A state agriculture department is buying six-rotor crop-spraying drones by open tender, to lend to village cooperatives that now spray by knapsack. Two people carry the drone from a pickup to the field edge, fill it, fly it low over the crop, and hose it down at night. Crop tips will brush the spraying gear. Pesticide, dust and water reach every outside surface. Repairs are done in the village with hand tools, so the tender asks for replaceable pieces and ordinary screws.

The department already owns battery packs and chargers, which the drone must use. Each pack has 12 cells, 44.4 V and 16 Ah, measures 166 × 228 × 89 mm, weighs 4 kg, is fused at 200 A, and has a QS12 plug.

The maker is a small drone firm with its own assembly and test benches. It buys from local machine, sheet-metal, moulding, casting, composite, rubber, printing and circuit-board suppliers.

| Need | Target or limit |
|---|---|
| Number a year | 100 |
| Liquid carried | 10 kg (10 litres) |
| Spray rate | at least 4 l/min |
| Droplet size | changed by the pilot in flight |
| Width between outermost spray points | at least 1.2 m |
| Power in a loaded hover | 3,600 W |
| Greatest lift | at least 1.8 times take-off weight |
| Mass with battery, tank empty | at most 20 kg |
| Span with rotors turning | at most 2.3 m |
| Stowed in the pickup, without tools | within 850 × 750 × 800 mm |
| Landing | twice its own weight, on all feet |
| Strainer | cleaned by hand with the tank full |
| Price with one pack | at most €9,000 |

---

**What the field asks of the machine**

I budget 15 kg dry, so 25 kg at take-off. Each rotor then carries 25 × 9.81 / 6 = 41 N in a hover. I size the structure for 100 N of lift at each rotor. A landing at twice the weight puts 2 × 245 / 4 = 123 N on each leg.

**1. Rotor size: power against span**

Six 610 mm propellers need about 1,850 W of ideal hover power. At 70% propeller and 85% drive efficiency that is 3.1 kW. Propellers of 457 mm would need 4.2 kW, which breaks the power limit. Propellers of 711 mm with the same tip gap would span 2.31 m, which breaks the span limit. With 610 mm, the rotors stand 700 mm from the centre and from each neighbour. Their tips clear by 90 mm and the span is 2,010 mm. Neighbours turn opposite ways, so the craft can hold its heading.

**2. Arms that fold down**

The hinges are 232 mm from the centre, and so 232 mm apart. Each arm runs 468 mm further to its rotor. Folded sideways, an arm would run across its neighbours' roots, so the arms fold down instead.

This also suits the load. Lift makes 100 N × 0.468 m = 47 N m at the pivot and presses the arm's flange against the fork, so the latch holds only the arm's own weight and landing jolts. A hook rides over a sprung 5 mm bar, and a finger frees it. The bar hangs in a yoke, so it stays level under one finger.

**3. Aluminium or carbon**

Carbon tube and plate would be lighter. The price limit and the 20 kg mass limit together favour aluminium. A 30 × 1.2 mm tube in 6061 has a section modulus of 752 mm³. At the socket's mouth it bears 100 × 424 / 752 = 56 MPa, and it bends about 3 mm at the rotor. Its bolt passes through the sides, where vertical bending is least.

The frame is two 2 mm plates of 7075, 40 mm apart, with milled forks between them. The liquid's pull and the arms' moments meet there.

**4. Drives and blades**

| Axis | Needed | Available |
|---|---|---|
| Rotor, hover | about 1.3 N m | 1.6 N m continuous |
| Rotor, 95 N at 5,000 rpm | 2.9 N m | 3 N m for 30 s |
| Spray disc, 2.5 l/min at 16,000 rpm | 0.145 N m | 0.15 N m, 0.22 peak |
| Pump | to be measured | 0.19 N m, 0.4 peak |

The rotor motors drive directly, with no gears to foul. At 180 rpm/V and 44.4 V their free speed is 7,990 rpm, well above the 5,000 needed. Two 626 bearings guide each shaft, and a shim and circlip under the lower one take the lift. Vanes in the bell draw air through the windings. The speed controller is potted into a finned tray under the motor.

At 1,200 blades a year, moulds for two hands pay. The blades are glass-filled nylon, with a 6.5 mm thick root. Each turns on a steel sleeve held at both ends, by a hub below and a bridge above.

**5. Droplets: discs, not nozzles**

A nozzle's droplet size depends on its orifice and pressure, so the pilot could change it only together with the flow. A spinning disc sets droplet size by speed. Two 86 mm discs hang under the side rotors, 1,400 mm apart. At full speed the rim moves at 72 m/s, and throwing 0.0417 kg/s off it takes 0.0417 × 72 × 0.043 = 0.13 N m. The seal and air drag add about 0.015. The required 4 l/min takes 0.12 N m in all; 5 l/min leaves only 3%, so the drag must be measured.

Crop will strike the discs, so each rod hangs on a hinge with sprung balls at plumb. It swings fore or aft and falls back by its weight. For folding, it is swung level and pinned.

**6. One tank under the frame, with the battery on its back**

Two side tanks would need two fillers and two outlets, and would have to drain evenly. One polyethylene tank between the legs keeps the liquid near the middle and carries the pack in a bay on top. Rotational moulding gives this hollow shape from a cheap tool, which suits 100 a year. The filler is in front of the pack.

The strainer sits in a screw-off cap underneath. Its pin holds a foot valve open by 5 mm. At 2 mm a turn the valve shuts after 2.5 turns, while the cap's O-ring still seals. A drain cock above that valve empties the tank.

**7. Legs**

Four 18 × 1.5 mm tubes lean out by 15°. The foot is 140 mm outboard of the leg's top, so landing makes at most 123 × 140 = 17 N m. Over 296 mm³ that is 58 MPa. Printed clamps fix the tank to all four legs, and cones on them let the tank tie the legs together.

**8. Leads and hoses**

- Power leads and a signal lead run inside each arm, with slack at the hinge for folding.
- The pack's plug is the only isolator. A board in the frame feeds the six rotors, and feeds spray and electronics through 10 A fuses.
- A 12 mm hose runs from tank to flow meter. From the pump, two 8 mm hoses climb the front legs and follow the side arms to the discs.

**How the pieces are made**

- Laser-cut sheet: plates, deck, battery tray, radar bracket. Only the tray is bent.
- Milled aluminium: forks, arm sockets, motor pods, propeller hubs and bridges, where fits and threads matter.
- Turned: shafts, pins, motor bells, spray housings, caps, filler neck and outlet.
- Sawn tube: arms, legs, skids, drop rods.
- Printed PA12: leg sockets, clamps, tees, posts and clips. They need no moulds, which suits this volume.
- Formed ASA sheet: canopy.
- Bought: motor windings and magnets, controllers, bearings, pump, valves, radar, camera, receivers and screws.

**Order of assembly**

1. Press the forks together and screw them to the bottom plate, with standoffs and leg sockets. Stand the canopy posts in it and close with the top plate.
2. Lower the distribution board through the hatch. Fit deck and electronics.
3. Fit the legs. Raise the finished tank between them, then add clamps, tees and skids.
4. Build each arm with its motor, pin it into its fork, and fit the latch.
5. Hang the spray rods, lay the hoses, and fit the canopy.
6. Check rotation, then fit propellers and battery.

For service, the canopy lifts off after three screws. A spray rod comes off with two shoulder screws and its hose's cap nut, and its connector parts below the closed motor pod.

**Check against the brief**

| Target | Verdict |
|---|---|
| 100 a year | About two a week; suppliers' capacity and assembly hours are to be worked out |
| 10 kg of liquid | Tank estimated at 11 litres to the brim; to be tested |
| 4 l/min | Pump rated 5 l/min; to be tested through the hoses |
| Droplet size in flight | Met, by disc speed |
| 1.2 m between spray points | Met, 1.4 m |
| 3,600 W in a hover | About 3.1 kW at the budgeted 25 kg, 3.5 kW at the estimated 26.9 kg; to be tested |
| Lift 1.8 times weight | 6 × 95 / 245 = 2.3 by estimate; to be tested |
| 20 kg dry | Estimated at 16.9 kg; to be weighed |
| 2.3 m span | Met, 2.01 m |
| Stowed size | Met, about 0.71 × 0.61 × 0.68 m |
| Landing at twice the weight | Leg tubes 58 MPa at 25 kg and 62 MPa at 26.9 kg, against a yield of 240 MPa, if the feet share evenly; printed sockets to be drop-tested |
| Strainer with full tank | Met on firm, level ground: the cap must drop 55 mm, and has 72 mm below it; elsewhere boards must go under the skids |
| €9,000 | Not costed; aluminium instead of carbon, a rotomoulded tank and printed fittings serve it |
| Department's packs | Met: 166 × 228 mm, between lips 167 and 235 mm apart, with a QS12 socket |
| Carried by two | About 8.5 kg each, by estimate |
| Hosing, dust, pesticide | Not shown: the canopy is open round the arms; the modules' sealing and the plastics' resistance must be specified and tested |
| Village repairs | Ordinary screws part most units, clipped pins the arms, and shoulder screws the spray rods; bonded ones, such as arm tube and socket, need whole spares |

**Weak spots I must still mend**

- The estimated dry mass is 1.9 kg over my budget. A full tank then makes 26.9 kg, hover power rises to about 3.5 kW, and lift falls to 2.2 times the weight. Where 25 kg is a legal limit, only 8 litres may be loaded. That would miss the 10 litres, so the department must say whether it applies; if so, 1.9 kg must go.
- Full spraying adds about 0.6 kW to the hover power, which takes a full craft past 3.6 kW in all. Whether the limit covers spraying is still to be asked; if so, mass must fall and propellers grow.
- All drives at their peak draw about 270 A through a 200 A slow fuse, so full lift is for short bursts. If the fuse opened in flight the craft would fall, so the flight controller must let the rotors average more than 4,000 rpm for only 30 s in any 150 s, and then take back climb before balance. No such limit is programmed yet. At 4,000 rpm they still lift 366 N, 1.4 times the full craft's weight, and all drives together draw about 142 A. Thirty seconds at 270 A and 120 s at 142 A heat the fuse like a steady 175 A. The pulse for 4,000 rpm is set on the test bench, and the limit is tried there before release. It guards the fuse, not the motors: at 4,000 rpm each gives about 1.9 N m, above its continuous 1.6 N m. A full craft's hover takes only 1.4 N m, but how long the motors bear 4,000 rpm, and bursts in a row, is still to be measured on the test bench before release.
- Nothing on the craft locks folded arms, and only friction holds folded blades; the strap and foam they need in transit are not in the model yet.
- The hook clears its bar by hundredths of a millimetre, so the tolerances from pivot to hook must be worked out before release.
- Blade fatigue is open until first samples have been whirled. A broken blade could strike someone, so before release the whirling must prove a working life in hours, after which the cooperatives change the blades. This need is missed so far: the model still lacks the working life.

design.py (build123d, millimetres) builds the pieces and their assembly, and ends with product, the parts list, where each made piece names the folder of its shop programs. Its other words: bodies: what moves as one, the first standing still; joins: how the copies of a body hold; joints: a tree, each at 0 in the pose drawn; stops: copies that meet at the end of a range; followers: pushed along until they touch; springs: their two ends; cables: drawn only; order: each copy with the way it comes from, and how far; show: about six seconds of the product at work; slings: cloth or cord fast to two bodies; carries: the load of its use; yearly: how many are made in a year; spec: the ratings, loads, sizes and flows of such a product; drives: what moves each axis; tools: tool points with their payload; balances: it walks, flies, swims or balances. Part 1 of 5:

FILE: design.py
"""Crop-spraying hexacopter, 10 litres: six folding arms, direct-drive rotors, a slung tank and two spinning-disc atomisers."""

import functools
import itertools
import math

from build123d import *


# ---------------------------------------------------------------- sizes
PITCH = {3: 0.5, 4: 0.7, 5: 0.8, 6: 1, 8: 1.25}
CLEAR = {3: 3.4, 4: 4.5, 5: 5.5, 6: 6.6}
G14_D, G14_PITCH = 13.16, 1.337  # G1/4 pipe thread
BOND = 0.1  # play of a bonded seat, on the diameter

# Layout. An arm's own x runs outward, and its z starts at the tube's axis.
ARM_Z = 559
ROTOR_R = 700
ARM_ANGLES = range(0, 360, 60)
SPRAY_ARMS, FRONT_ARMS = (0, 3), (4, 5)
PROP_ANGLE = -46.5

# Centre frame
BAY = 20  # half the gap between the plates
PLATE_T, DECK_T, COVER_T = 2, 2, 1
PLATE_BREAK = 0.3  # a chamfer on both faces, round the plates and the hatch, which is cut but not drawn
ROOT_W = 37
TOP_END, BOTTOM_END = 228, 216
PLATE_SIDE, PLATE_SHOULDER, PLATE_FRONT, PLATE_ROOT = (138, 62), (116, 103), 130, 150
HATCH_D = 140  # passes the distribution board
TOP_SCREWS, BOTTOM_SCREWS = (152, 184, 204, 224), (152, 184, 204)
DECK_W, DECK_L, DECK_SLOT_X = 220, 120, 47
GROMMET_X, GROMMET_Y, GROMMET_HOLE = 36, 104, 25
MAST_Y, MAST_SCREW_X, MAST_D, MAST_TOP = -176, 8.5, 6, 98
CAMERA_Y, CAMERA_SCREW_X, CAMERA_W, CAMERA_H, CAMERA_DEEP = -155, 14, 104, 32, 28
BOARD_R, BOARD_T, BOARD_HOLE = 60, 3.2, (24, 20)
TERMINAL_AT, TERMINAL_W, TERMINAL_H, LUG_T, LUG_D, LUG_END = (11, 34), 13, 9, 1.5, 9.4, 20
MOTOR_MOUTH, AUX_MOUTH = 66, 65
MOTOR_PINS, AUX_PINS = (MOTOR_MOUTH - 15.4, 3.6, 2.7), (AUX_MOUTH - 14.1, 2.5, 1.9)  # XT60PW and XT30PW: radius, half pitch, hole
TERMINAL_PINS = [(2.54 * i, 2.54 * k) for i in range(-2, 3) for k in range(-2, 3)]
AUX_ANGLES = (30, 150, 210, 330)  # right atomiser, pump, left atomiser, power module

# Arm hinge. Cheek and socket are drawn about the pivot's x.
PIVOT_X, PIVOT_Z = 232, -16.5
SIDE_FOLD, FRONT_FOLD, REAR_FOLD = 85.5, 87.6, 97.2  # until the rod's sleeve lies on a leg, or the tube on the tank
CHEEK_T, CHEEK_START, CHEEK_END = 6, -92, 6.5
CHEEK_Y = ROOT_W / 2 - COVER_T - CHEEK_T / 2
FORK_OUT, FORK_IN = CHEEK_Y + CHEEK_T / 2, CHEEK_Y - CHEEK_T / 2
WINDOW = [(-87, 13), (-87, -3), (-75, -3), (-75, -13), (-16, -13), (-16, 5), (-52, 5), (-52, 13)]  # it leaves a land for each spacer
ROOT_THREAD = 8
PIN_D, PIN_PLAY, PIN_HEAD, PIN_HEAD_D, PIN_TAIL, PIN_GROOVE, PIN_SLOT, LEAD_IN = 5, 0.04, 3, 8, 3.5, 4, 0.75, 0.3
LATCH_X, LATCH_Z, LATCH_PLAY, BUTTON_H = 1, 12, 0.6, 5
YOKE_L, YOKE_SWING, YOKE_T, YOKE_HUB, YOKE_EYE, YOKE_PLAY = 39, 6.6, 2.7, 11, 9, 0.2
YOKE_X, YOKE_W = LATCH_X - YOKE_L, FORK_IN - YOKE_PLAY  # its pivot, level with the bar, and half its width
LATCH_TRAVEL = YOKE_L * math.sin(math.radians(YOKE_SWING))
FORK_SPACERS, FORK_SPACER_D, FORK_SPIGOT, FORK_PRESS = [(YOKE_X, LATCH_Z), (-87, -11)], 8, 5.5, 0.025
HOOK_PLAY, HOOK_ROOF, HOOK_CATCH, HOOK_NOSE, HOOK_W = 0.03, 15.3, 1.2, -17, YOKE_W - YOKE_T - 0.3
SPRING_D, SPRING_WIRE, SPRING_COILS, SPRING_FREE, SPRING_SEAT, SPRING_BORE = 3, 0.4, 18, 22.5, -9, 3.3
SPRING_FITTED = LATCH_Z - PIN_D / 2 - SPRING_SEAT
BUSH_D, BUSH_L, BUSH_FLANGE = 7, 5, 11
TONGUE = FORK_IN - 1.1  # half width: a bush's flange and 0.1 of play lie beside it
FLANGE_END, GUSSET_END, SOCKET_END, SOCKET_D, SOCKET_TOP = 10, 33, 44, 34, 19
SOCKET_BOTTOM = PIVOT_Z - CHEEK_END
CABLE_WAY, CABLE_WAY_Z = 16, -1.5
TUBE_D, TUBE_WALL, TUBE_START, TUBE_BOLT_X, BOLT_SEAT = 30, 1.2, 11, 26, 16.5
BOLT_SLEEVE_D, BOLT_SLEEVE_L = 6, 29  # keeps the leads off the bolt's thread
ARM_LEADS = [(2.6, -5.2, 4), (-2.6, -5.2, 4), (3.4, 2.2, 2.5), (-3.4, 1.8, 3.5), (0.3, 3.9, 2)]  # y, z and diameter in the seal: plus, minus, signal, and the atomiser's two
ARM_CLIPS, CLIP_W, EYE_OFF = (322, 582), 9, 6.5

# Motor pod, about the rotor's axis
POD_R, POD_TOP, POD_ROOF, POD_BAY_D = 35.5, 15, 12, 60
NECK_START, NECK_END, TUBE_STOP, NECK_R, NECK_FLAT = -88, -41, -44, 18, 8.5
EAR_W, EAR_T, EAR_END, CLAMP_GAP, POD_GASKET_T = 24.5, 6, -67, 0.8, 1
NOSE_R, NOSE_W, NOSE_BOTTOM, NOSE_CHAMFER = 44, 20, -9, 7
DOWEL_X, DOWEL_D, DOWEL_L = -62, 4, 6  # sets the rotor upright on its tube, and keeps the pod on
CLAMP_SCREWS = [(x, y) for x in (-83, -72) for y in (-21, 21)]
NOSE_SCREWS = [(34, -14.5), (34, 14.5)]
TRAY_LIP, TRAY_R, TRAY_BOTTOM, TRAY_FLOOR, TRAY_BAY_D = -2.5, 29.5, -14, -10, 50
FIN_GAP, FIN_ROOT, FIN_TOP, NECK_FIN_DEEP = 2.5, 27.5, -7, 1.5
FIN_ANGLES = [side * a for side in (1, -1) for a in range(60, 131, 10)]
NECK_FINS = range(-83, -44, 6)
RIM_FINS, RIM_FIN_ROOT, RIM_FIN_DEEP = [side * a for side in (1, -1) for a in (118, 127, 136)], 32.5, 4
WAY_W, WAY_H, PHASE_AT, LEAD_HOLE = 27, 11, (25.2, 0), 9
POD_DRAIN, POD_DRAIN_D = (36, 0), 2.5  # behind the lamp, the lowest corner of a folded pod
UNIT_TOP, CAPACITOR_D = 5, 12.5  # the speed controller
LAMP_W, LAMP_BACK, LAMP_H, LAMP_WAY = 26, 38, 7, 4
TUBE_L = ROTOR_R + TUBE_STOP - PIVOT_X - TUBE_START

# Motor: 62 x 15 stator, 24 slots, 28 magnets, two 626 bearings
STATOR_D, STATOR_BORE, STATOR_Z, STATOR_H, SLOTS, POLES, WINDING = 62, 26, 21, 15, 24, 28, 3
HUB_PILOT, HUB_FLANGE_D, HUB_FLANGE_Z, HUB_TOP, HUB_PCD, HUB_BORE = 24, 39, 20, 41, 32, 16.5
BEARING_D, BEARING_SEAT, BEARING_W, BEARING_RING, LOW_BEARING_Z = 19, 18.985, 6, 10.2, 13
SHAFT_D, SHAFT_PRESS, SHAFT_HEAD, SHAFT_TOP, SHAFT_END, SHAFT_GROOVE, SHIM_T = 6, 0.02, 9, 53, 10, 5.7, 0.5
BELL_D, RING_BORE, CAP_SPIGOT, RING_Z, RING_TOP = 69, 66.6, 66.52, 18, 40.5
CAP_BOTTOM, CAP_UNDER, CAP_RIM, CAP_CONE, CAP_TOP, CAP_BOSS, CAP_RECESS = 38, 44, 45.5, 47.5, 49.5, 28, 63
VANES, VANE_T, VANE_R, VANE_Z, VENT_D, VENT_Z = 12, 2.5, 14.5, 40, 60, 41.5  # a fan under the cap draws air in below the ring, up through the windings and out at the rim

# Propeller. Blade rows: radius, leading edge y and z, trailing edge y and z, thickness.
PROP_PCD, PROP_HUB_T, PROP_HUB_W, BLADE_X = 19, 5, 18, 25
HUB_WINDOWS, HUB_WINDOW_D = [(14, 0), (0, 10), (-14, 0), (0, -10)], 4
WASHER_T, WASHER_D, ROOT_T, ROOT_D, PIVOT_D, BOLT_HOLE = 1, 18, 6.5, 26, 10, 4.2
BLADE_BORE, BLADE_FLAT, BLADE_BLEND = PIVOT_D + 0.2, 15, 10  # the eye's flats run on past the washers, and out into the neck with this radius
BRIDGE_T, BRIDGE_W, BRIDGE_PAD, BRIDGE_RIB, BRIDGE_RIB_W = 2, 13, 19, 1.5, 8
CUSHION_T, CUSHION_GAP = 2, 1.7  # squeezed to 120 N, which holds a folded blade with 0.4 N m
CAMBER = 0.05  # with this pitch a rotor lifts 41 N at 3280 rpm, and 95 N for 2.9 N m at 5000
BLADE_Z = CAP_TOP + PROP_HUB_T + WASHER_T + ROOT_T / 2
BRIDGE_Z = BLADE_Z + ROOT_T / 2 + WASHER_T + CUSHION_GAP
PIVOT_L = BRIDGE_Z - CAP_TOP - PROP_HUB_T
BLADE_ROWS = [*((radius, ROOT_D / 2, 0, -ROOT_D / 2, 0, 11) for radius in (10, 18, 27)),  # the eye, whose flats and round back are cut from these
              (36, 12.5, 0.3, -14, -0.3, 8.5), (45, 12, 2, -18, -2, 6.7), (55, 12, 4.5, -22, -5, 6.2), (66, 12, 6, -25, -7.5, 5.5),
              (80, 12, 6.5, -26.5, -9.5, 4.7), (100, 12.5, 6, -26.5, -9, 4), (130, 12.5, 5, -25, -7.5, 3.7), (170, 12, 3.5, -22.5, -5.5, 3.4), (210, 11, 2.5, -20, -4, 3),
              (250, 9.5, 1.5, -17.5, -3.5, 2.6), (278, 7, 0.5, -15.5, -3.5, 2.2), (295, 4, 0, -14, -3, 1.9), (305, 0, -0.5, -12, -2.5, 1.6)]
BLADE_FOLD = (-101.7, 110.8)  # until a hub screw meets the trailing or the leading edge

# Drop rod and atomiser, in the pod's coordinates
SWING_Z, SWING, SWING_ROOM, FORK_EAR, FORK_T, FORK_W, FORK_END, SWING_PLAY = -38, 90, 19.5, 19, 7, 14.5, -54, 0.3
FORK_SCREWS = [(x, y) for x in (-13.5, 13.5) for y in (-11, 11)]
FORK_WAY, FORK_STOP_W, FORK_STOP_Y = 13, 10, 10  # the way passes the rod's socket
STUB_D, STUB_L, STUB_PILOT, STUB_THREAD, STUB_HEAD = 5, 8, 2.5, 8, 9  # a shoulder screw in each ear, so that nothing crosses the leads' way
STUB_HOLE = 5.1  # its play takes up the offset between the two screws' seats in the root
DETENT_R, DETENT_D, DETENT_L, BALL_D, BALL_OUT, DIMPLE_D = 11, 6, 7, 5, 1.5, 4  # two sprung balls hold 0.26 N m, and the rod's weight returns it with up to 0.95
DIMPLES = (-SWING, 0, SWING)
CATCH_M, CATCH_PITCH, CATCH_PIN, CATCH_TRAVEL, CATCH_HOLE, CATCH_DEEP = 6, 0.75, 3, 3.5, 3.2, 4  # an index plunger locks the swung rod, whose weight puts 86 N on its pin
ROD_ROOT_D, ROOT_TOP, ROOT_FLANK, ROOT_FACET, ROOT_RAMP = 35, -24, 14, (9, -37), 1.2
ROOT_SPIGOT, ROOT_BORE, ROOT_FILLET = 28, 11, 0.8  # the spigot outlasts the rod's tube, which yields at 215 N on the atomiser
FAN_W, FAN_FLOOR = 6.5, SWING_Z - 6  # the slot in which the leads bend as the rod swings
CONNECTOR_D, CONNECTOR_L, CONNECTOR_Z, ROD_LEAD_D = 10, 22, -74, 4  # each half of the atomiser's connector, their mating face, and the motor's lead
ROD_D, ROD_WALL, ROD_TOP, ROD_END, SLEEVE_D, SLEEVE_END, SLEEVE_GRIP, BAND_W = 18, 1, -53, -251, 22, -130, 0.5, 4
ROD_PIN_Z, ROD_PIN_HOLE, ROD_DRAIN_Z, ROD_DRAIN_D = -70, 3.1, -248, 3
CONE_TOP, CONE_END, CONE_D, CONE_SCREW_Z = -234, -257, 44, -244
SEAM_Z, SEAM_W, SEAM_DEEP, RIM_NOTCHES, RIM_NOTCH_D, RIM_NOTCH_R = -258.5, 0.8, 0.5, (45, 135, 225, 315), 3, 22.6
CAN_TOP, CAN_BOTTOM, CAN_D, CAN_FLOOR, CAN_MOUTH, CAN_BORE, SEAL_D = -264, -305, 46, 4, 40, 39, 12
CAN_SPIGOT, CAN_PLAY, CAN_SCREW_Z, CAN_SCREW_SEAT, SUNK_HEAD = 10.5, 0.06, -268.2, 22.8, 6.72  # the can slides on, and two countersunk screws clock and hold it
RING_GROOVE_D, RING_GROOVE_W, RING_GROOVE_Z = 37.6, 2, -272.2  # O-ring 37 x 1.5
SPINNER_D, SPINNER_L, SPINNER_SEAT, DRIVER_D, DRIVER_L, SPINNER_SCREW_Y = 36, 26, 4, 24, 8, 12.5
SPINDLE_D, DRIVE_PIN_D, DRIVE_PIN_L, DRIVE_PIN_Z = 5, 2, 10, -316.5
DISC_D, DISC_TOP, DISC_BOTTOM, DISC_T, DISC_RIBS, DISC_SLOT = 86, -314, -327, 2, 36, 3
DISC_HUB_D, DISC_HUB_TOP, DISC_VANES, DISC_VANE_SPAN, DISC_VANE_T, DISC_VANE_H = 11, -315, 12, (14, 35), 1.5, 3
SHROUD_TOP, SHROUD_BOTTOM, INLET_X, INLET_TOP, INLET_BOSS = -300.5, -316, -33, -301, 14
WELL_D, SHROUD_SLEEVE_D, SHROUD_SLEEVE_L = 15, 5, 7
VALVE_M, VALVE_STUD, VALVE_L = 8, 6, 22  # the anti-drip valve in the shroud's inlet

# Landing gear
SKID_X, SKID_Z, SKID_D, SKID_WALL, SKID_L, FOAM_D, FOAM_L, FOAM_R = 242, 16, 16, 1.5, 576, 32, 150, 6
TEE_L, TEE_D, TEE_SCREW_Y = 48, 22, 18
LEG_D, LEG_WALL, LEG_Y, LEG_LEAN, LEG_FIT = 18, 1.5, 70, 15, 0.3
LEG_TOP_Z = ARM_Z - BAY - PLATE_T
LEG_FOOT, LEG_HEAD, LEG_GRIP, LEG_BOLT, LEG_SCREW_Y, LEG_CLIP_Z, PLUG_Z = 11, 9, 24, 30, 20, 396, 440
BRACE_SCREWS, LIMITER_D, FLAT_WASHER_T = [(-18, -10), (-18, 10)], 6, 0.8  # inboard of the standoffs' line, against side sway

# Tank, with z from its seats. The facets are spanned over these corners and rounded by TANK_R.
TANK_Z, TANK_R, TANK_BLEND, PLATFORM_BLEND, TANK_WALL = 225, 8, 4, 2, 3
TANK_CORNERS = [(124, -108, 78), (86, -138, 78), (124, 118, 78), (88, 144, 78), (100, -203, 69), (152, -146, 30), (149, 106, 30), (159, -103, 10), (159, 103, 10), (96, 160, 10),
                (95, 157, 36), (149, -142, 16), (69, -280, 56), (54, -279.5, 41), (40, -70, -68), (40, 5, -68), (60, 135, -28), (130, -100, -8), (130, 100, -8)]
TANK_BAY_Z, TANK_STEP_Z, TANK_SUMP_Z, TANK_BOLT_X, TANK_BOLT_Z = 66, -30, -76, 148, 35
TANK_VALLEY = [(79, -180, 87), (79, -204, 70), (80, -280, 61), (114, -204, 81), (78, -170, 110), (79, -290, 110), (125, -204, 110)]  # the dip on each side of the filler, grown by R5
PILOT_D, PILOT_TOP_D, PILOT_H, SPACER_FLATS, CLAMP_SLEEVE_D = 19, 16, 5, 10, 9  # each clamp's cone enters the tank, which so ties the legs
PILOT_PLAY, PILOT_ROOM = 0.3, 1.5  # round the cone, and above it, so that the tank always rests on the clamp's arm
FILLER_Y, FILLER_Z, FILLER_R, FILLER_HOLE = -216, 84, 70, 94
OUTLET_Y, OUTLET_HOLE, OUTLET_D, OUTLET_BORE, OUTLET_THROAT, OUTLET_SHOULDER, OUTLET_NOSE, OUTLET_END = -35, 26, 46, 28, 19, -46, -58, -70  # the filter's head
FOOT_D, FOOT_TOP, FOOT_SEAT, FOOT_BOTTOM, FOOT_BORE, POPPET_D, POPPET_LIFT = 24.4, -4, -20, -26, 13.2, 15, 5  # the valve that shuts when the strainer is drawn
FOOT_THREAD, FOOT_PITCH, FOOT_THREAD_Z = 26, 1.5, -18  # it is screwed up against the throat's shoulder
DRAIN_Z, PORT_Z, PORT_SEAT, PORT_SPOT = -12, -34.5, 21, 22  # G1/4, above and below that valve
SUMP_THREAD, SUMP_PITCH, SUMP_THREAD_Z, SUMP_D, SUMP_RIM, SUMP_RELIEF, SUMP_BOTTOM, SUMP_FLUTES, SUMP_GRIP = 40, 2, -50, 50, -48, -56, -77, 8, 14
SUMP_BORE, SUMP_MOUTH, SUMP_PLAY, SUMP_GROOVE_D, SUMP_GROOVE_Z = 36, -60, 0.2, 33.6, -67.5  # O-ring 33 x 1.5
STRAINER_D, STRAINER_L, STRAINER_GRIP, STRAINER_PIN = 19, 50, 4, 4
LEAD_CLIP_AT = (26, -8, TANK_SUMP_Z)
NOSE_TILT, NOSE_AT, NOSE_SCREW_X, NUT_D, NUT_HEAD = 1.9, (0, -287.75, 48.5), 40, 6, 0.8
TRAY_SCREWS = [(x, y) for x in (-45, 45) for y in (-85, 85)]
TRAY_HOLE, PAD_HOLE = 6.5, 14  # wide holes under flanged M4 screws take up the tank's uneven shrinkage
PUMP_Y, PUMP_AXIS, PUMP_PORT_Y = 103, -32, -35
PUMP_FOOT_T, PUMP_HOLE = 4, CLEAR[5]  # a foot with holes for M5, on flanged M4 screws, takes up that shrinkage too
PUMP_SCREWS = [(x, y) for x in (-29, 29) for y in (-14, 24)]
NECK_THREAD, NECK_PITCH, NECK_H, NECK_BORE, NECK_THREAD_Z = 100, 3, 28, 88, 14
NECK_FLANGE_D, NECK_FLANGE_T, NECK_SPIGOT, NECK_RELIEF, NECK_BEAD, NECK_GROOVE = 116, 3, 4, 2.2, (7.3, 9), 98.6
LID_D, LID_BOTTOM, LID_TOP, LID_RELIEF, LID_FLUTES, LID_RIB, GASKET_T, SQUEEZE = 120, 10, 33, 23, 12, 1.5, 2, 0.3
LID_CHAMFER, LID_PANEL, LID_SPOKES, LID_SPOKE_W, LID_SPOKE_AT = 4.5, (20, 51), 3, 4, -15
TETHER_T, TETHER_W, TETHER_Z, TETHER_BEND, TETHER_PIN, TETHER_EYE, TETHER_TAB, TETHER_HOLE = 1.5, 14, 35, 6, (-66, 8), 1.7, 22, 12.6
TETHER_SLIDE, TETHER_DRAFT = 20, 2  # its slot lets the cap rise off the thread
BUTTON_D, BUTTON_TOP = 12, TETHER_Z + TETHER_T + 0.5
BATTERY_W, BATTERY_L, BATTERY_H, SHEET_T, PAD_T, STRAP_W, STRAP_T, BUCKLE_Z = 166, 228, 89, 2, 4, 12, 1.5, 66
SHELF_W, SHELF_L = 150, 216
SHELF_LIPS = [(0, 119, 27, 66), (180, 116, 18, 66), (90, 83.5, 16, 100), (270, 83.5, 16, 100)]  # turn from the front, inner face, height, width
RADAR_W, RADAR_T, RADAR_TOP, RADAR_SCREWS = 64, 16, 12, [(-18, -34), (18, -34)]

# Canopy, with z from the tubes' axis. Rows: y, crown z, spine's edge x, scoop z, step's edge x, flank z.
CANOPY_WALL, CANOPY_RIM, CANOPY_DRAFT = 2, -27, 3
CANOPY_PLAN = [(40, -139), (45, -151), (55, -155), (118, -120), (148, -66), (148, -44), (163, -30), (163, 30), (148, 44), (148, 66), (118, 120), (57, 166), (36, 161)]
CANOPY_ROWS = [(-158, 36, 65, 34, 86, 29), (-140, 42, 66, 39, 87, 30), (-120, 48, 68, 43, 90, 32), (-98, 58, 54, 45, 93, 34), (-75, 66, 45, 49, 98, 36), (-35, 74, 43, 53, 105, 39),
               (5, 77, 42, 55, 110, 40), (45, 76, 42, 55, 113, 40), (80, 69, 43, 53, 114, 38), (115, 59, 47, 49, 114, 35), (150, 48, 54, 43, 114, 31), (185, 36, 62, 34, 114, 27)]
NOTCH_W, NOTCH_TOP, CAMERA_NOTCH, MAST_NOTCH = 40, 24.5, (53, 21), (40, 27)
SMA_D, SMA_L, SMA_PITCH = 6.35, 11, 0.706  # 1/4-36 bulkhead socket, long neck
ANTENNA_ALONG, ANTENNA_Z, ANTENNA_NOTCH, TONGUE_PLAY = 19, 12, 13, 0.5
SIGNAL_LAMP_D, SIGNAL_LAMP_L, BEZEL_T = 10, 7, 1
SEAL_T, SEAL_GAP = 2, 1.7  # squeezed rubber washers take up the formed wall's scatter
FLANK_ANGLE, FLANK_AT = 29, (131.8, 92.3)  # the slanted flank, at the height of its screw
PEG_D, PEG_HOLE, PEG_OUT, PEG_ALONG, PILLAR_D = 4, 4.2, -16, (-4, 28), 8  # each post is pegged twice into both plates
PANEL_T, PANEL_H, PANEL_DEEP = 3, 18, CANOPY_WALL + SEAL_GAP + BEZEL_T  # a post's panel, half its height, and its depth behind the flank

# Catalogue parts: the board's standoffs and the clip on the radar's lead
BOARD_POST_M = 3  # thread, major diameter
BOARD_POST_L = 12  # length
BOARD_POST_AF = 5.5  # width across flats
BOARD_POST_DEPTH = 6  # thread depth from each end; half of L where it runs right through
LEAD_CLIP_D = 3  # diameter of the cable or bundle that it holds
LEAD_CLIP_W = 10  # width of the band
LEAD_CLIP_T = 1.2  # thickness of the band
LEAD_CLIP_BEND = 1  # inner radius of the upper leg's bend
LEAD_CLIP_HOLE = 4.4  # screw hole
LEAD_CLIP_HX = 9.5  # from the cable's axis to the screw
LEAD_CLIP_END = 14.5  # from the cable's axis to the legs' end

LEG_TOP_X = SKID_X - (LEG_TOP_Z - SKID_Z) * math.tan(math.radians(LEG_LEAN))
LEG_SPAN = (LEG_TOP_Z - SKID_Z) / math.cos(math.radians(LEG_LEAN))
CLAMP_S = (TANK_Z - SKID_Z) / math.cos(math.radians(LEG_LEAN))
CLAMP_X = SKID_X - (TANK_Z - SKID_Z) * math.tan(math.radians(LEG_LEAN))
LEG_BOLTS = (LEG_BOLT, CLAMP_S + 2, LEG_SPAN - LEG_BOLT)  # along the leg from the skid's axis
STANDOFFS = [(sx * LEG_TOP_X, sy * LEG_Y + y) for sx in (1, -1) for sy in (1, -1) for y in (-sy * LEG_SCREW_Y, sy * LEG_SCREW_Y)]
BOARD_HOLES = [(sx * BOARD_HOLE[0], sy * BOARD_HOLE[1]) for sx in (1, -1) for sy in (1, -1)]
BRACES = [(sx * (LEG_TOP_X + x), sy * LEG_Y + y) for sx in (1, -1) for sy in (1, -1) for x, y in BRACE_SCREWS]

# ---------------------------------------------------------------- features
UP = (Align.CENTER, Align.CENTER, Align.MIN)
CUT = Mode.SUBTRACT
X, Y, Z = Vector(1, 0, 0), Vector(0, 1, 0), Vector(0, 0, 1)


def polar(r, degrees):
    return r * math.cos(math.radians(degrees)), r * math.sin(math.radians(degrees))


def square_of(pcd):
    return [polar(pcd / 2, a) for a in (45, 135, 225, 315)]


def aim(at, way):
    """A place whose z points that way."""
    return Location(Plane(origin=at, z_dir=way))


def boss(at, way, d, length, mode=Mode.ADD):
    with Locations(aim(at, way)):
        Cylinder(d / 2, length, align=UP, mode=mode)


def hole(at, way, d, depth):
    boss(at, way, d, depth, CUT)


def tapped(at, way, d, depth):
    """A blind thread, with its core drilled three pitches further."""
    hole(at, way, d, depth)
    hole(at, way, d - PITCH[d], depth + 3 * PITCH[d])


def funnel(at, way, d, size):
    """The lead-in chamfer at a bore's mouth."""
    with Locations(aim(at, way)):
        Cone(d / 2 + size, d / 2, size, align=UP, mode=CUT)


def block(xs, ys, zs, mode=Mode.ADD):
    with Locations((min(xs), min(ys), min(zs))):
        Box(*(abs(b - a) for a, b in (xs, ys, zs)), align=Align.MIN, mode=mode)


def outline(corners):
    """A face through corners (x, y) or (x, y, radius)."""
    face = Face(Wire.make_polygon([c[:2] for c in corners]))
    for c in corners:
        if len(c) > 2:
            face = face.fillet_2d(c[2], [face.vertices().sort_by_distance(c[:2])[0]])
    return face if face.normal_at().Z > 0 else -face


def both_sides(corners, axis="x"):
    """Half an outline, completed by its mirror image across that axis."""
    return corners + [(c[0], -c[1], *c[2:]) if axis == "x" else (-c[0], *c[1:]) for c in corners[::-1]]


def prism(face, start, end, plane=Plane.XY, mode=Mode.ADD):
    extrude(plane.offset(start) * face, end - start, dir=plane.z_dir, mode=mode)


def turned(profile, mode=Mode.ADD):
    """Revolves corners (r, z) about Z."""
    revolve(Plane.XZ * outline(profile), Axis.Z, mode=mode)


def hexagon(across_flats, start, end, mode=Mode.ADD, plane=Plane.XY):
    prism(outline([polar(across_flats / math.sqrt(3), a) for a in range(0, 360, 60)]), start, end, plane, mode)


def corners_near(sketch, points):
    return [sketch.vertices().sort_by_distance(p)[0] for p in points]


def make_tube(d, bore, start, end):
    with BuildPart() as tube:
        boss((0, 0, start), Z, d, end - start)
        hole((0, 0, start), Z, bore, end - start)
    return tube.part


# ---------------------------------------------------------------- centre frame
def plate_outline(end, mast=False):
    half, tongue = ROOT_W / 2, lambda r, y, a: (*tuple(Vector(r, y).rotate(Axis.Z, a))[:2], 3.5)
    foot = (PLATE_FRONT - half / 2) / math.sin(math.radians(60))
    quarter = [(end, half, 3.5), (PLATE_SIDE[0], half, 3.5), (*PLATE_SIDE, 8), (*PLATE_SHOULDER, 8), tongue(PLATE_ROOT, -half, 60), tongue(end, -half, 60), tongue(end, half, 60), tongue(foot, half, 60)]
    rear = both_sides(quarter, "y")
    front = [(-x, -y, r) for x, y, r in rear]
    nose = both_sides([(-24, -PLATE_FRONT, 3.5), (-24, CAMERA_Y - 5, 10), (-14, MAST_Y - 13, 10)], "y") if mast else []
    return outline(rear + front[:8] + nose + front[8:])


def root_screws(radii):
    return [tuple(Vector(r, y).rotate(Axis.Z, a))[:2] for a in ARM_ANGLES for r in radii for y in (-CHEEK_Y, CHEEK_Y)]


def on_flank(sx, sy, out, along):
    """A point of the plan, so far outside one of the canopy's slanted flanks, and so far along it toward the side arm."""
    at = Vector(FLANK_AT) + Vector(polar(out, FLANK_ANGLE)) + Vector(polar(along, FLANK_ANGLE - 90))
    return sx * at.X, sy * at.Y


PEGS = [on_flank(sx, sy, PEG_OUT, along) for sx in (1, -1) for sy in (1, -1) for along in PEG_ALONG]
TOP_HOLES = root_screws(TOP_SCREWS) + [(s * x, y) for x, y in ((MAST_SCREW_X, MAST_Y), (CAMERA_SCREW_X, CAMERA_Y)) for s in (-1, 1)]
BOTTOM_HOLES = root_screws(BOTTOM_SCREWS) + BOARD_HOLES


def make_top_plate():
    with BuildPart() as plate:
        with BuildSketch():
            add(plate_outline(TOP_END, mast=True))
            Circle(HATCH_D / 2, mode=CUT)
            with Locations(*TOP_HOLES):
                Circle(CLEAR[3] / 2, mode=CUT)
            with Locations(*STANDOFFS):
                Circle(CLEAR[4] / 2, mode=CUT)
            with Locations(*PEGS):
                Circle(PEG_HOLE / 2, mode=CUT)
        extrude(amount=PLATE_T)
    return plate.part


def make_bottom_plate():
    with BuildPart() as plate:
        with BuildSketch():
            add(plate_outline(BOTTOM_END))
            with Locations((-GROMMET_X, GROMMET_Y), (GROMMET_X, GROMMET_Y)):
                Circle(GROMMET_HOLE / 2, mode=CUT)  # leads to the battery plug, pump and radar
            with Locations(*BOTTOM_HOLES):
                Circle(CLEAR[3] / 2, mode=CUT)
            with Locations(*STANDOFFS, *BRACES):
                Circle(CLEAR[4] / 2, mode=CUT)
            with Locations(*PEGS):
                Circle(PEG_HOLE / 2, mode=CUT)
        extrude(amount=PLATE_T)
    return plate.part


def make_deck():
    with BuildPart() as deck:
        with BuildSketch():
            RectangleRounded(DECK_W, DECK_L, 8)
            with Locations((-DECK_SLOT_X, 0), (DECK_SLOT_X, 0)):
                SlotOverall(68, 16, rotation=90, mode=CUT)
            with Locations(*STANDOFFS[::2]):
                Circle(CLEAR[4] / 2, mode=CUT)
        extrude(amount=DECK_T)
    return deck.part


def make_board():
    with BuildPart() as board:
        with BuildSketch():
            RegularPolygon(BOARD_R, 12, major_radius=False, rotation=15)
            with Locations(*BOARD_HOLES):
                Circle(1.6, mode=CUT)
            for angles, (radius, half, d) in ((ARM_ANGLES, MOTOR_PINS), (AUX_ANGLES, AUX_PINS)):
                with Locations(*(Rot(0, 0, a) * Pos(radius, s * half) for a in angles for s in (1, -1))):
                    Circle(d / 2, mode=CUT)
            with Locations(TERMINAL_AT, (-TERMINAL_AT[0], TERMINAL_AT[1])), Locations(*TERMINAL_PINS):
                Circle(0.75, mode=CUT)
        extrude(amount=BOARD_T)
    return board.part


# ---------------------------------------------------------------- arm hinge
def cheek_outline():
    """The end face stops the open arm and carries the thrust; the eye is round, so that the socket's flange swings clear of it."""
    eye = PIVOT_Z - 6.2
    return outline([(CHEEK_START, -BAY), (-6.4, -BAY, 3.5), (-1.7, eye, 6.3), (CHEEK_END, eye, 6.3), (CHEEK_END, BAY, 3), (CHEEK_START, BAY)])


def window_outline():
    return outline([(*corner, 3.5) for corner in WINDOW])


def latch_slot():
    """Its ends stop the bar; its sides clear the bar's arc."""
    sag = YOKE_L * (1 - math.cos(math.radians(YOKE_SWING)))
    with BuildSketch() as slot:
        with Locations((LATCH_X - sag / 2, LATCH_Z - LATCH_TRAVEL / 2)):
            SlotOverall(PIN_D + LATCH_TRAVEL + 0.04, PIN_D + LATCH_PLAY, rotation=90)
    return slot.sketch


CHEEK_BORES = [(0, PIVOT_Z), *FORK_SPACERS]  # reamed in one set-up, so that the spacers bring both pivot holes in line
CHEEK_THREADS = [(r - PIVOT_X, side) for side, radii in ((1, TOP_SCREWS), (-1, BOTTOM_SCREWS)) for r in radii]


def make_hinge_cheek():
    with BuildPart() as cheek:
        with BuildSketch(Plane.XZ):
            add(cheek_outline())
            add([window_outline(), latch_slot()], mode=CUT)
            with Locations(*CHEEK_BORES):
                Circle(PIN_D / 2, mode=CUT)
        extrude(amount=CHEEK_T / 2, both=True)
        for (x, z), side in itertools.product(CHEEK_BORES, (1, -1)):
            funnel((x, side * CHEEK_T / 2, z), -side * Y, PIN_D, LEAD_IN)
        for x, side in CHEEK_THREADS:
            tapped((x, 0, side * BAY), -side * Z, 3, ROOT_THREAD)
        hole((LATCH_X, 0, BAY), -Z, SPRING_BORE, BAY - SPRING_SEAT)
    return cheek.part


def fork_spacer_profile():
    """From the tip of a spigot to the spacer's middle."""
    spigot, body, tip = (PIN_D + FORK_PRESS) / 2, FORK_SPACER_D / 2 - 0.03, FORK_IN + FORK_SPIGOT
    return [(spigot - 0.5, tip), (spigot, tip - 0.5), (spigot, FORK_IN), (body - LEAD_IN, FORK_IN), (body, FORK_IN - LEAD_IN)]


def make_fork_spacer():
    with BuildPart() as spacer:  # its shoulders set the fork's width
        half = [(0, FORK_IN + FORK_SPIGOT), *fork_spacer_profile()]
        turned(both_sides(half))
    return spacer.part


def yoke_outline():
    with BuildSketch() as side:
        Circle(YOKE_HUB / 2)
        with Locations((YOKE_L / 2, 0)):
            SlotCenterToCenter(YOKE_L, YOKE_EYE)
        fillet([v for v in side.vertices() if 0 < v.X < YOKE_HUB / 2], 4.5)
    return side.sketch


def make_latch_yoke():
    """It swings on the upper spacer and carries both ends of the latch bar, which so stays level under one finger."""
    with BuildPart() as yoke:
        prism(yoke_outline().face(), -YOKE_W, YOKE_W, Plane.XZ)
        prism(outline(both_sides([(YOKE_HUB / 2, YOKE_W - YOKE_T, 3.5), (2 * YOKE_L, YOKE_W - YOKE_T)])), -YOKE_HUB, YOKE_HUB, mode=CUT)
        for x, d in ((0, FORK_SPACER_D), (YOKE_L, PIN_D)):
            hole((x, -YOKE_W, 0), Y, d, 2 * YOKE_W)
            for side in (1, -1):
                funnel((x, side * YOKE_W, 0), -side * Y, d, LEAD_IN)
    return yoke.part


COVER_SPAN = (CHEEK_START, -5)


def make_cheek_cover():
    with BuildPart() as cover:
        block(COVER_SPAN, (-BAY + 0.2, BAY - 0.2), (0, COVER_T))
    return cover.part


def tongue_outline():
    """The pivot's eye below; above, the hook. As the arm is raised, the hook's long sole meets the bar at 32 degrees, and ever flatter as it presses it down."""
    barb, sole, eye_top = LATCH_X - PIN_D / 2 - HOOK_PLAY, LATCH_Z - HOOK_CATCH, PIVOT_Z + CHEEK_END
    return outline([(FLANGE_END, SOCKET_BOTTOM), (FLANGE_END, SOCKET_TOP), (-7.5, SOCKET_TOP, 4), (HOOK_NOSE, sole + 3.7, 1.5), (HOOK_NOSE, sole, 1.5), (barb, sole), (barb, HOOK_ROOF, 2.6),
                    (CHEEK_END, HOOK_ROOF, 2.6), (CHEEK_END, eye_top, 2.6), (-CHEEK_END, eye_top, 6), (-CHEEK_END, SOCKET_BOTTOM, 6)])


def gusset_outline():
    with BuildSketch() as section:
        Circle(SOCKET_D / 2)
        add(outline(both_sides([(SOCKET_D / 2, 0), (SOCKET_D / 2, -7, 6), (8, SOCKET_BOTTOM, 3)], "y")))
    return section.sketch


GUSSET_SLOPE = [(FLANGE_END, SOCKET_BOTTOM), (GUSSET_END, -SOCKET_D / 2 - 0.5)]


def make_arm_socket():
    with BuildPart() as socket:
        prism(gusset_outline(), FLANGE_END, GUSSET_END, Plane.YZ)
        prism(outline([*GUSSET_SLOPE, (GUSSET_END, SOCKET_BOTTOM)]), -FORK_OUT, FORK_OUT, Plane.XZ, CUT)
        boss((GUSSET_END, 0, 0), X, SOCKET_D, SOCKET_END - GUSSET_END)
        prism(outline(both_sides([(FORK_OUT, SOCKET_TOP, 3), (FORK_OUT, SOCKET_BOTTOM)], "y")), CHEEK_END, FLANGE_END, Plane.YZ)
        prism(tongue_outline(), -TONGUE, TONGUE, Plane.XZ)
        for side in (1, -1):
            block((HOOK_NOSE, CHEEK_END), (side * HOOK_W, side * TONGUE), (0, SOCKET_TOP), CUT)  # room for the yoke's arms
        hole((TUBE_START, 0, 0), X, TUBE_D + BOND, SOCKET_END)
        funnel((SOCKET_END, 0, 0), -X, TUBE_D + BOND, 0.5)
        hole((CHEEK_END - 3, 0, CABLE_WAY_Z), X, CABLE_WAY, 10)
        hole((0, -TONGUE, PIVOT_Z), Y, BUSH_D, 2 * TONGUE)
        hole((TUBE_BOLT_X, -FORK_OUT, 0), Y, 4.2, 2 * FORK_OUT)
        for side in (1, -1):
            hole((TUBE_BOLT_X, side * BOLT_SEAT, 0), side * Y, 10, 2)
    return socket.part


def make_hinge_pin(head_h=PIN_HEAD):
    # The groove takes a DIN 6799 clip
    r, head, groove, tip = (PIN_D - PIN_PLAY) / 2, PIN_HEAD_D / 2, 2 * FORK_OUT + 0.1, 2 * FORK_OUT + PIN_TAIL
    with BuildPart() as pin:
        turned([(0, -head_h), (head - 0.5, -head_h), (head, 0.5 - head_h), (head, 0), (r, 0), (r, groove), (PIN_GROOVE / 2, groove), (PIN_GROOVE / 2, groove + PIN_SLOT), (r, groove + PIN_SLOT),
                (r, tip - 0.5), (r - 0.5, tip), (0, tip)])
    return pin.part


def make_latch_bar():
    # A finger presses its head down with 12 N. Bar, hook and the yoke's pivot get waterproof grease.
    return make_hinge_pin(BUTTON_H)


def make_latch_spring():
    return make_tube(SPRING_D, SPRING_D - 2 * SPRING_WIRE, 0, SPRING_FITTED)


TUBE_DOWEL = ROTOR_R + DOWEL_X - PIVOT_X - TUBE_START


def make_arm_tube():
    with BuildPart() as tube:  # one jig drills both ends
        boss((0, 0, 0), X, TUBE_D, TUBE_L)
        hole((0, 0, 0), X, TUBE_D - 2 * TUBE_WALL, TUBE_L)
        hole((TUBE_BOLT_X - TUBE_START, -TUBE_D, 0), Y, BOLT_SLEEVE_D, 2 * TUBE_D)
        hole((TUBE_DOWEL, 0, 0), Z, DOWEL_D + 0.05, TUBE_D)
    return tube.part


def make_bolt_sleeve():
    return make_tube(BOLT_SLEEVE_D, BOLT_HOLE, -BOLT_SLEEVE_L / 2, BOLT_SLEEVE_L / 2)


def hose_clip(d):
    """A ring for that tube, with an eye for the 8 mm hose toward -x."""
    with BuildPart() as clip:
        with BuildSketch() as ring:
            Circle(d / 2 + 2.4)
            with Locations((-d / 2 - EYE_OFF, 0)):
                Circle(6.5)
            fillet([v for v in ring.vertices() if abs(v.Y) > 1], 2)
            Circle(d / 2 + 0.15, mode=CUT)
            with Locations((-d / 2 - EYE_OFF, 0)):
                Circle(4.5, mode=CUT)
        extrude(amount=CLIP_W / 2, both=True)
    return clip.part


def make_arm_clip():
    return hose_clip(TUBE_D)


def make_leg_clip():
    return hose_clip(LEG_D)

# ---------------------------------------------------------------- motor pod
def pod_outline(radius, flange=False, nose=True):
    """Round about the motor, with the lamp's nose outward and the neck, or the clamp's flange, inward."""
    with BuildSketch() as plan:
        Circle(NOSE_R)
        Rectangle(NOSE_R, 2 * NOSE_W, align=(Align.MIN, Align.CENTER), mode=Mode.INTERSECT)
        if nose:
            Circle(radius)
            fillet(corners_near(plan, [(math.sqrt(radius**2 - NOSE_W**2), s * NOSE_W) for s in (1, -1)]), 5.5)
        else:
            Circle(radius, mode=Mode.REPLACE)
        if flange:
            add(outline(both_sides([(NECK_START, EAR_W, 3), (EAR_END, EAR_W, 3), (EAR_END + 8, NECK_R, 5.5), (TUBE_STOP - 3, NECK_R, 12), polar(radius, 122)])))
        else:
            add(outline(both_sides([(NECK_START, NECK_R), (0, NECK_R)])))
            fillet(corners_near(plan, [(-math.sqrt(radius**2 - NECK_R**2), s * NECK_R) for s in (1, -1)]), 5.5)
    return plan.sketch


def neck_facets(side):
    """The corners that make the neck half an octagon, above (1) or below (-1)."""
    for s in (1, -1):
        prism(outline([(s * NECK_FLAT, side * NECK_R), (s * NECK_R, side * NECK_FLAT), (s * NECK_R, side * NECK_R)]), NECK_START, NECK_END, Plane.YZ, CUT)


def way_outline():
    """From the controller's bay to the tube, with room for the capacitors below and the leads above them."""
    return outline(both_sides([(TUBE_STOP - 5.5, WAY_W / 2, 5.5), (0, WAY_W / 2)]))


def fin_slots(angles, root, start, end):
    with BuildSketch(Plane.XY.offset(start), mode=Mode.PRIVATE) as slots:
        with Locations(*(Rot(0, 0, a) * Pos(root + 2, 0) for a in angles)):
            SlotCenterToCenter(4, FIN_GAP)
    extrude(slots.sketch, end - start, mode=CUT)


def make_pod_body():
    with BuildPart() as body:
        prism(pod_outline(POD_R, flange=True), 0, EAR_T)
        prism(pod_outline(POD_R), EAR_T, POD_TOP)
        block((NECK_START, NECK_END), (-NECK_R, NECK_R), (POD_TOP, NECK_R))
        neck_facets(1)
        revolve(Rot(0, 0, -45) * (Plane.XZ * outline([(NOSE_R - NOSE_CHAMFER, POD_TOP), (NOSE_R + 1, POD_TOP - NOSE_CHAMFER - 1), (NOSE_R + 1, POD_TOP)])), Axis.Z, 90, mode=CUT)
        hole((NECK_START, 0, 0), X, TUBE_D, TUBE_STOP - NECK_START)  # 30 mm arm tube
        hole((0, 0, 0), Z, POD_BAY_D, POD_ROOF)
        prism(way_outline(), 0, WAY_H, mode=CUT)
        fin_slots(RIM_FINS, RIM_FIN_ROOT, POD_TOP - RIM_FIN_DEEP, POD_TOP)
        hole((DOWEL_X, 0, 0), Z, DOWEL_D - 0.02, NECK_R)
        hole((0, 0, 0), Z, HUB_PILOT, POD_TOP)
        hole((*PHASE_AT, 0), Z, LEAD_HOLE, POD_TOP)
        for at in square_of(HUB_PCD) + CLAMP_SCREWS:
            hole((*at, 0), Z, CLEAR[3], POD_TOP if at not in CLAMP_SCREWS else EAR_T)
        for at in NOSE_SCREWS:
            tapped((*at, 0), Z, 3, 8)
    return body.part


def lamp_outline(play=0):
    return outline(both_sides([(LAMP_BACK - play, LAMP_W / 2 + play, 2), (NOSE_R + 2, LAMP_W / 2 + play)]))


def make_pod_tray(spray=False):
    with BuildPart() as tray:
        prism(pod_outline(POD_R, flange=True), TRAY_LIP, -CLAMP_GAP)  # the gap lets the screws draw the clamp onto the tube
        prism(pod_outline(POD_R, flange=True) & outline(both_sides([(NECK_START, POD_R), (TUBE_STOP - 8, POD_R)])), -EAR_T, TRAY_LIP)
        prism(pod_outline(TRAY_R), NOSE_BOTTOM, TRAY_LIP)
        prism(pod_outline(TRAY_R, nose=False), TRAY_BOTTOM, NOSE_BOTTOM)
        block((NECK_START, NECK_END), (-NECK_R, NECK_R), (-NECK_R, TRAY_BOTTOM))
        neck_facets(-1)
        hole((NECK_START, 0, 0), X, TUBE_D, TUBE_STOP - NECK_START)
        hole((0, 0, 0), -Z, TRAY_BAY_D, -TRAY_FLOOR)
        prism(way_outline(), TRAY_FLOOR, 0, mode=CUT)
        hole((*POD_DRAIN, 0), -Z, POD_DRAIN_D, -NOSE_BOTTOM)
        prism(lamp_outline(BOND), -LAMP_H, 0, mode=CUT)
        block((0, LAMP_BACK), (-LAMP_WAY / 2, LAMP_WAY / 2), (-LAMP_H, 0), CUT)
        fin_slots(FIN_ANGLES, FIN_ROOT, TRAY_BOTTOM, FIN_TOP)
        for x in NECK_FINS:
            block((x - FIN_GAP / 2, x + FIN_GAP / 2), (-NECK_R, NECK_R), (-NECK_R, NECK_FIN_DEEP - NECK_R), CUT)
        for at in CLAMP_SCREWS:
            hole((*at, 0), -Z, 3, EAR_T)
        for at in NOSE_SCREWS:
            hole((*at, 0), -Z, CLEAR[3], -NOSE_BOTTOM)
        if spray:
            hole((0, 0, 0), -Z, LEAD_HOLE, -TRAY_BOTTOM)
            for at in FORK_SCREWS:
                hole((*at, 0), -Z, 3, -TRAY_BOTTOM)
    return tray.part


def make_spray_tray():
    return make_pod_tray(spray=True)


def make_pod_gasket():
    with BuildPart() as gasket:
        with BuildSketch():
            add(pod_outline(POD_R))
            add(outline(both_sides([(NECK_START, POD_R), (TUBE_STOP, POD_R), (TUBE_STOP, WAY_W / 2), (0, WAY_W / 2)])), mode=CUT)
            Circle(POD_BAY_D / 2, mode=CUT)
            with Locations(*NOSE_SCREWS):
                Circle(CLEAR[3] / 2, mode=CUT)
        extrude(amount=POD_GASKET_T)
    return gasket.part


def make_stator_hub():
    seat, top_seat = BEARING_SEAT / 2, HUB_TOP - BEARING_W
    with BuildPart() as hub:  # 626 bearing seats
        turned([(seat + 0.3, POD_ROOF), (HUB_PILOT / 2 - 0.4, POD_ROOF), (HUB_PILOT / 2 - 0.03, POD_ROOF + 0.37), (HUB_PILOT / 2 - 0.03, POD_TOP), (HUB_FLANGE_D / 2, POD_TOP), (HUB_FLANGE_D / 2, HUB_FLANGE_Z),
                (STATOR_BORE / 2 + 1, HUB_FLANGE_Z), (STATOR_BORE / 2 + 1, STATOR_Z), (STATOR_BORE / 2 - 0.03, STATOR_Z), (STATOR_BORE / 2 - 0.03, HUB_TOP - 0.5), (STATOR_BORE / 2 - 0.53, HUB_TOP),
                (seat + 0.3, HUB_TOP), (seat, HUB_TOP - 0.3), (seat, top_seat), (HUB_BORE / 2, top_seat), (HUB_BORE / 2, LOW_BEARING_Z + BEARING_W), (seat, LOW_BEARING_Z + BEARING_W), (seat, POD_ROOF + 0.3)])
        for at in square_of(HUB_PCD):
            hole((*at, POD_TOP), Z, 3, HUB_FLANGE_Z - POD_TOP)
    return hub.part


def fan_outline():
    """The room between the vanes."""
    with BuildSketch() as room:
        Circle(CAP_RECESS / 2)
        with PolarLocations(VANE_R, VANES):
            Rectangle(CAP_RECESS / 2, VANE_T, align=(Align.MIN, Align.CENTER), mode=CUT)
        fillet([v for v in room.vertices() if math.hypot(v.X, v.Y) > VENT_D / 2], 2.1)
        Circle(SHAFT_HEAD / 2, mode=CUT)
    return room.sketch


def make_bell_cap():
    # Cap, ring, magnets and shaft are balanced together to G6.3, with putty between the vanes, which is not drawn
    spigot, rim = CAP_SPIGOT / 2, BELL_D / 2
    with BuildPart() as cap:
        turned([(SHAFT_D / 2, HUB_TOP), (SHAFT_HEAD / 2, HUB_TOP), (SHAFT_HEAD / 2, VANE_Z), (CAP_RECESS / 2, VANE_Z), (CAP_RECESS / 2, CAP_BOTTOM), (spigot - 0.4, CAP_BOTTOM), (spigot, CAP_BOTTOM + 0.4),
                (spigot, RING_TOP), (rim, RING_TOP), (rim, VENT_Z), (VENT_D / 2, VENT_Z), (VENT_D / 2, CAP_UNDER), (rim, CAP_UNDER), (rim, CAP_RIM - 0.5), (rim - 0.5, CAP_RIM),
                (CAP_BOSS / 2 + 2, CAP_CONE), (CAP_BOSS / 2, CAP_TOP), (SHAFT_D / 2 + 0.5, CAP_TOP), (SHAFT_D / 2, CAP_TOP - 0.5)])
        prism(fan_outline().face(), VANE_Z, CAP_UNDER, mode=CUT)
        for at in square_of(PROP_PCD):
            hole((*at, CAP_UNDER), Z, 3, CAP_TOP - CAP_UNDER)
    return cap.part


def make_flux_ring():
    return make_tube(BELL_D, RING_BORE, RING_Z, RING_TOP)


CLIP_Z = LOW_BEARING_Z - SHIM_T - 0.7


def make_motor_shaft():
    r, tight, head = SHAFT_D / 2, (SHAFT_D + SHAFT_PRESS) / 2, SHAFT_HEAD / 2 - 0.02
    with BuildPart() as shaft:  # the head carries the thrust and centres the propeller hub; DIN 471 groove
        turned([(0, SHAFT_END), (r - 0.5, SHAFT_END), (r, SHAFT_END + 0.5), (r, CLIP_Z - 0.05), (SHAFT_GROOVE / 2, CLIP_Z - 0.05), (SHAFT_GROOVE / 2, CLIP_Z + 0.75), (r, CLIP_Z + 0.75), (r, HUB_TOP + 0.5),
                (tight, HUB_TOP + 1), (tight, CAP_TOP), (head, CAP_TOP), (head, SHAFT_TOP - 0.5), (head - 0.5, SHAFT_TOP), (0, SHAFT_TOP)])
    return shaft.part


# ---------------------------------------------------------------- propeller
def prop_hub_outline():
    with BuildSketch() as plan:
        SlotCenterToCenter(2 * BLADE_X, PROP_HUB_W)
        Circle(CAP_BOSS / 2)
        fillet([v for v in plan.vertices() if abs(v.X) < CAP_BOSS / 2], 4.5)
    return plan.sketch


def make_prop_hub():
    with BuildPart() as hub:
        with BuildSketch():
            add(prop_hub_outline())
            Circle(SHAFT_HEAD / 2, mode=CUT)
            with Locations(*square_of(PROP_PCD)):
                Circle(CLEAR[3] / 2, mode=CUT)
            with Locations((-BLADE_X, 0), (BLADE_X, 0)):
                Circle(2, mode=CUT)
            with Locations(*HUB_WINDOWS):
                Circle(HUB_WINDOW_D / 2, mode=CUT)
        extrude(amount=PROP_HUB_T)
    return hub.part


def bridge_outline():
    with BuildSketch() as plan:
        Rectangle(2 * BLADE_X, BRIDGE_W)
        with Locations((-BLADE_X, 0), (BLADE_X, 0)):
            Circle(BRIDGE_PAD / 2)
        fillet([v for v in plan.vertices() if abs(abs(v.Y) - BRIDGE_W / 2) < 0.01], 5)
    return plan.sketch


def make_prop_bridge():
    with BuildPart() as bridge:
        prism(bridge_outline().face(), 0, BRIDGE_T)
        with BuildSketch(Plane.XY.offset(BRIDGE_T)):
            SlotCenterToCenter(2 * BLADE_X, BRIDGE_RIB_W)
        extrude(amount=BRIDGE_RIB)
        for side in (1, -1):
            hole((side * BLADE_X, 0, 0), Z, BOLT_HOLE, BRIDGE_T + BRIDGE_RIB)
    return bridge.part


def make_blade_pivot():
    return make_tube(PIVOT_D, BOLT_HOLE, 0, PIVOT_L)  # the bolt clamps it between hub and bridge, and the blade turns on it


def winged(radius):
    """0 at the blade's nearly square root, rising to 1 where it is all aerofoil."""
    return min(max((radius - 36) / 30, 0), 1)


def mean_line(radius, lead_y, lead_z, trail_y, trail_z, c):
    """y and z on a section's cambered middle; c runs from -1 at the trailing to 1 at the leading edge."""
    arch = CAMBER * winged(radius) * (lead_y - trail_y) * max(1 - c * c, 0)
    return (lead_y + trail_y + c * (lead_y - trail_y)) / 2, (lead_z + trail_z + c * (lead_z - trail_z)) / 2 + arch


def aerofoil(radius, lead_y, lead_z, trail_y, trail_z, thick, hand):
    """A section, sheared to its pitch so that it leaves the mould along z. It is fullest toward the leading edge."""
    wing, points = winged(radius), []
    for turn in range(100, 460, 20):
        c, s = polar(1, turn)
        y, z = mean_line(radius, lead_y, lead_z, trail_y, trail_z, c)
        full = math.copysign(abs(s) ** (0.4 + 0.3 * wing), s) * (1 + 0.24 * wing * c)
        points.append((radius - BLADE_X, hand * y, z + 0.48 * thick * full))
    return Face(Wire([Edge.make_spline(points, periodic=True, parameters=list(range(len(points) + 1)))]))


def make_blade(hand):
    # The two blades of a propeller are weighed and paired within 0.05 g
    with BuildPart() as blade:
        loft([aerofoil(*row, hand) for row in BLADE_ROWS])
        for side in (1, -1):  # the eye's flats
            flat, end, clear = side * ROOT_T / 2, BLADE_FLAT + BLADE_BLEND, side * 2 * BLADE_BLEND
            prism(outline([(-ROOT_D, flat), (end, flat, BLADE_BLEND), (end, clear), (-ROOT_D, clear)]), -ROOT_D, ROOT_D, Plane.XZ, CUT)
        r = ROOT_D / 2 + 0.5  # its round back, with draft
        revolve(Plane.YZ * outline([(r, 0), (r - 0.3, ROOT_T), (ROOT_D, ROOT_T), (ROOT_D, -ROOT_T), (r - 0.3, -ROOT_T)]), Axis.Z, 180, mode=CUT)
        hole((0, 0, -ROOT_T), Z, BLADE_BORE, 2 * ROOT_T)  # it holds the mould's gate and is drilled, so that the eye has no weld line
    return blade.part


def make_blade_ccw():
    return make_blade(1)


def make_blade_cw():
    # Every second propeller is of the other hand, or the craft could not hold its heading
    return make_blade(-1)


# ---------------------------------------------------------------- drop rod and atomiser
def dimple(side, degrees):
    """Where a detent's ball lies on the root when the rod is swung so far; z points into the root."""
    down, across = polar(DETENT_R, degrees)
    return aim((side * (FORK_EAR - SWING_PLAY), across, SWING_Z - down), -side * X)


FORK_BASE, FORK_SIDE, FORK_STOP_Z = SWING_Z + SWING_ROOM, FORK_EAR + FORK_T, SWING_Z + ROD_ROOT_D / 2
ROOT_SIDE = FORK_EAR - SWING_PLAY
STUB_X = ROOT_SIDE - STUB_PILOT  # where a shoulder seats in the root
STUB_SINK = STUB_X + STUB_L - SWING_PLAY  # and the floor under its head


def ear_outline():
    return outline(both_sides([(FORK_W, FORK_BASE), (FORK_W, FORK_END, 8)], "y"))


def make_rod_fork():
    with BuildPart() as fork:
        block((-FORK_SIDE, FORK_SIDE), (-FORK_W, FORK_W), (FORK_BASE, TRAY_BOTTOM))
        for side in (1, -1):
            prism(ear_outline(), side * FORK_EAR, side * FORK_SIDE, Plane.YZ)
            block((-FORK_STOP_W / 2, FORK_STOP_W / 2), (side * FORK_STOP_Y, side * FORK_W), (FORK_STOP_Z, FORK_BASE))  # stops
            hole((side * FORK_EAR, 0, SWING_Z), side * X, STUB_HOLE, FORK_T)
            hole((side * STUB_SINK, 0, SWING_Z), side * X, STUB_HEAD + 1, FORK_T)
            hole((side * FORK_EAR, 0, SWING_Z - DETENT_R), side * X, DETENT_D + BOND, FORK_T)
        hole((-FORK_EAR, 0, SWING_Z + DETENT_R), -X, CATCH_M, FORK_T)
        for at in FORK_SCREWS:
            hole((*at, FORK_BASE), Z, CLEAR[3], TRAY_BOTTOM - FORK_BASE)
        hole((0, 0, FORK_BASE), Z, FORK_WAY, TRAY_BOTTOM - FORK_BASE)
        funnel((0, 0, FORK_BASE), Z, FORK_WAY, 1.5)
    return fork.part


def root_outline():
    with BuildSketch() as plan:
        Circle(ROD_ROOT_D / 2)
        Rectangle(2 * ROOT_SIDE, 2 * ROOT_FLANK)
        fillet([v for v in plan.vertices() if 1 < abs(v.X) < ROD_ROOT_D / 2], 6.5)
    return plan.sketch


SPIGOT_R, ROOT_END = ROD_D / 2 - ROD_WALL - BOND / 2, ROD_TOP - ROOT_SPIGOT
FACET_LINE = [(ROOT_FACET[0], ROOT_TOP), (ROD_ROOT_D / 2, ROOT_FACET[1])]
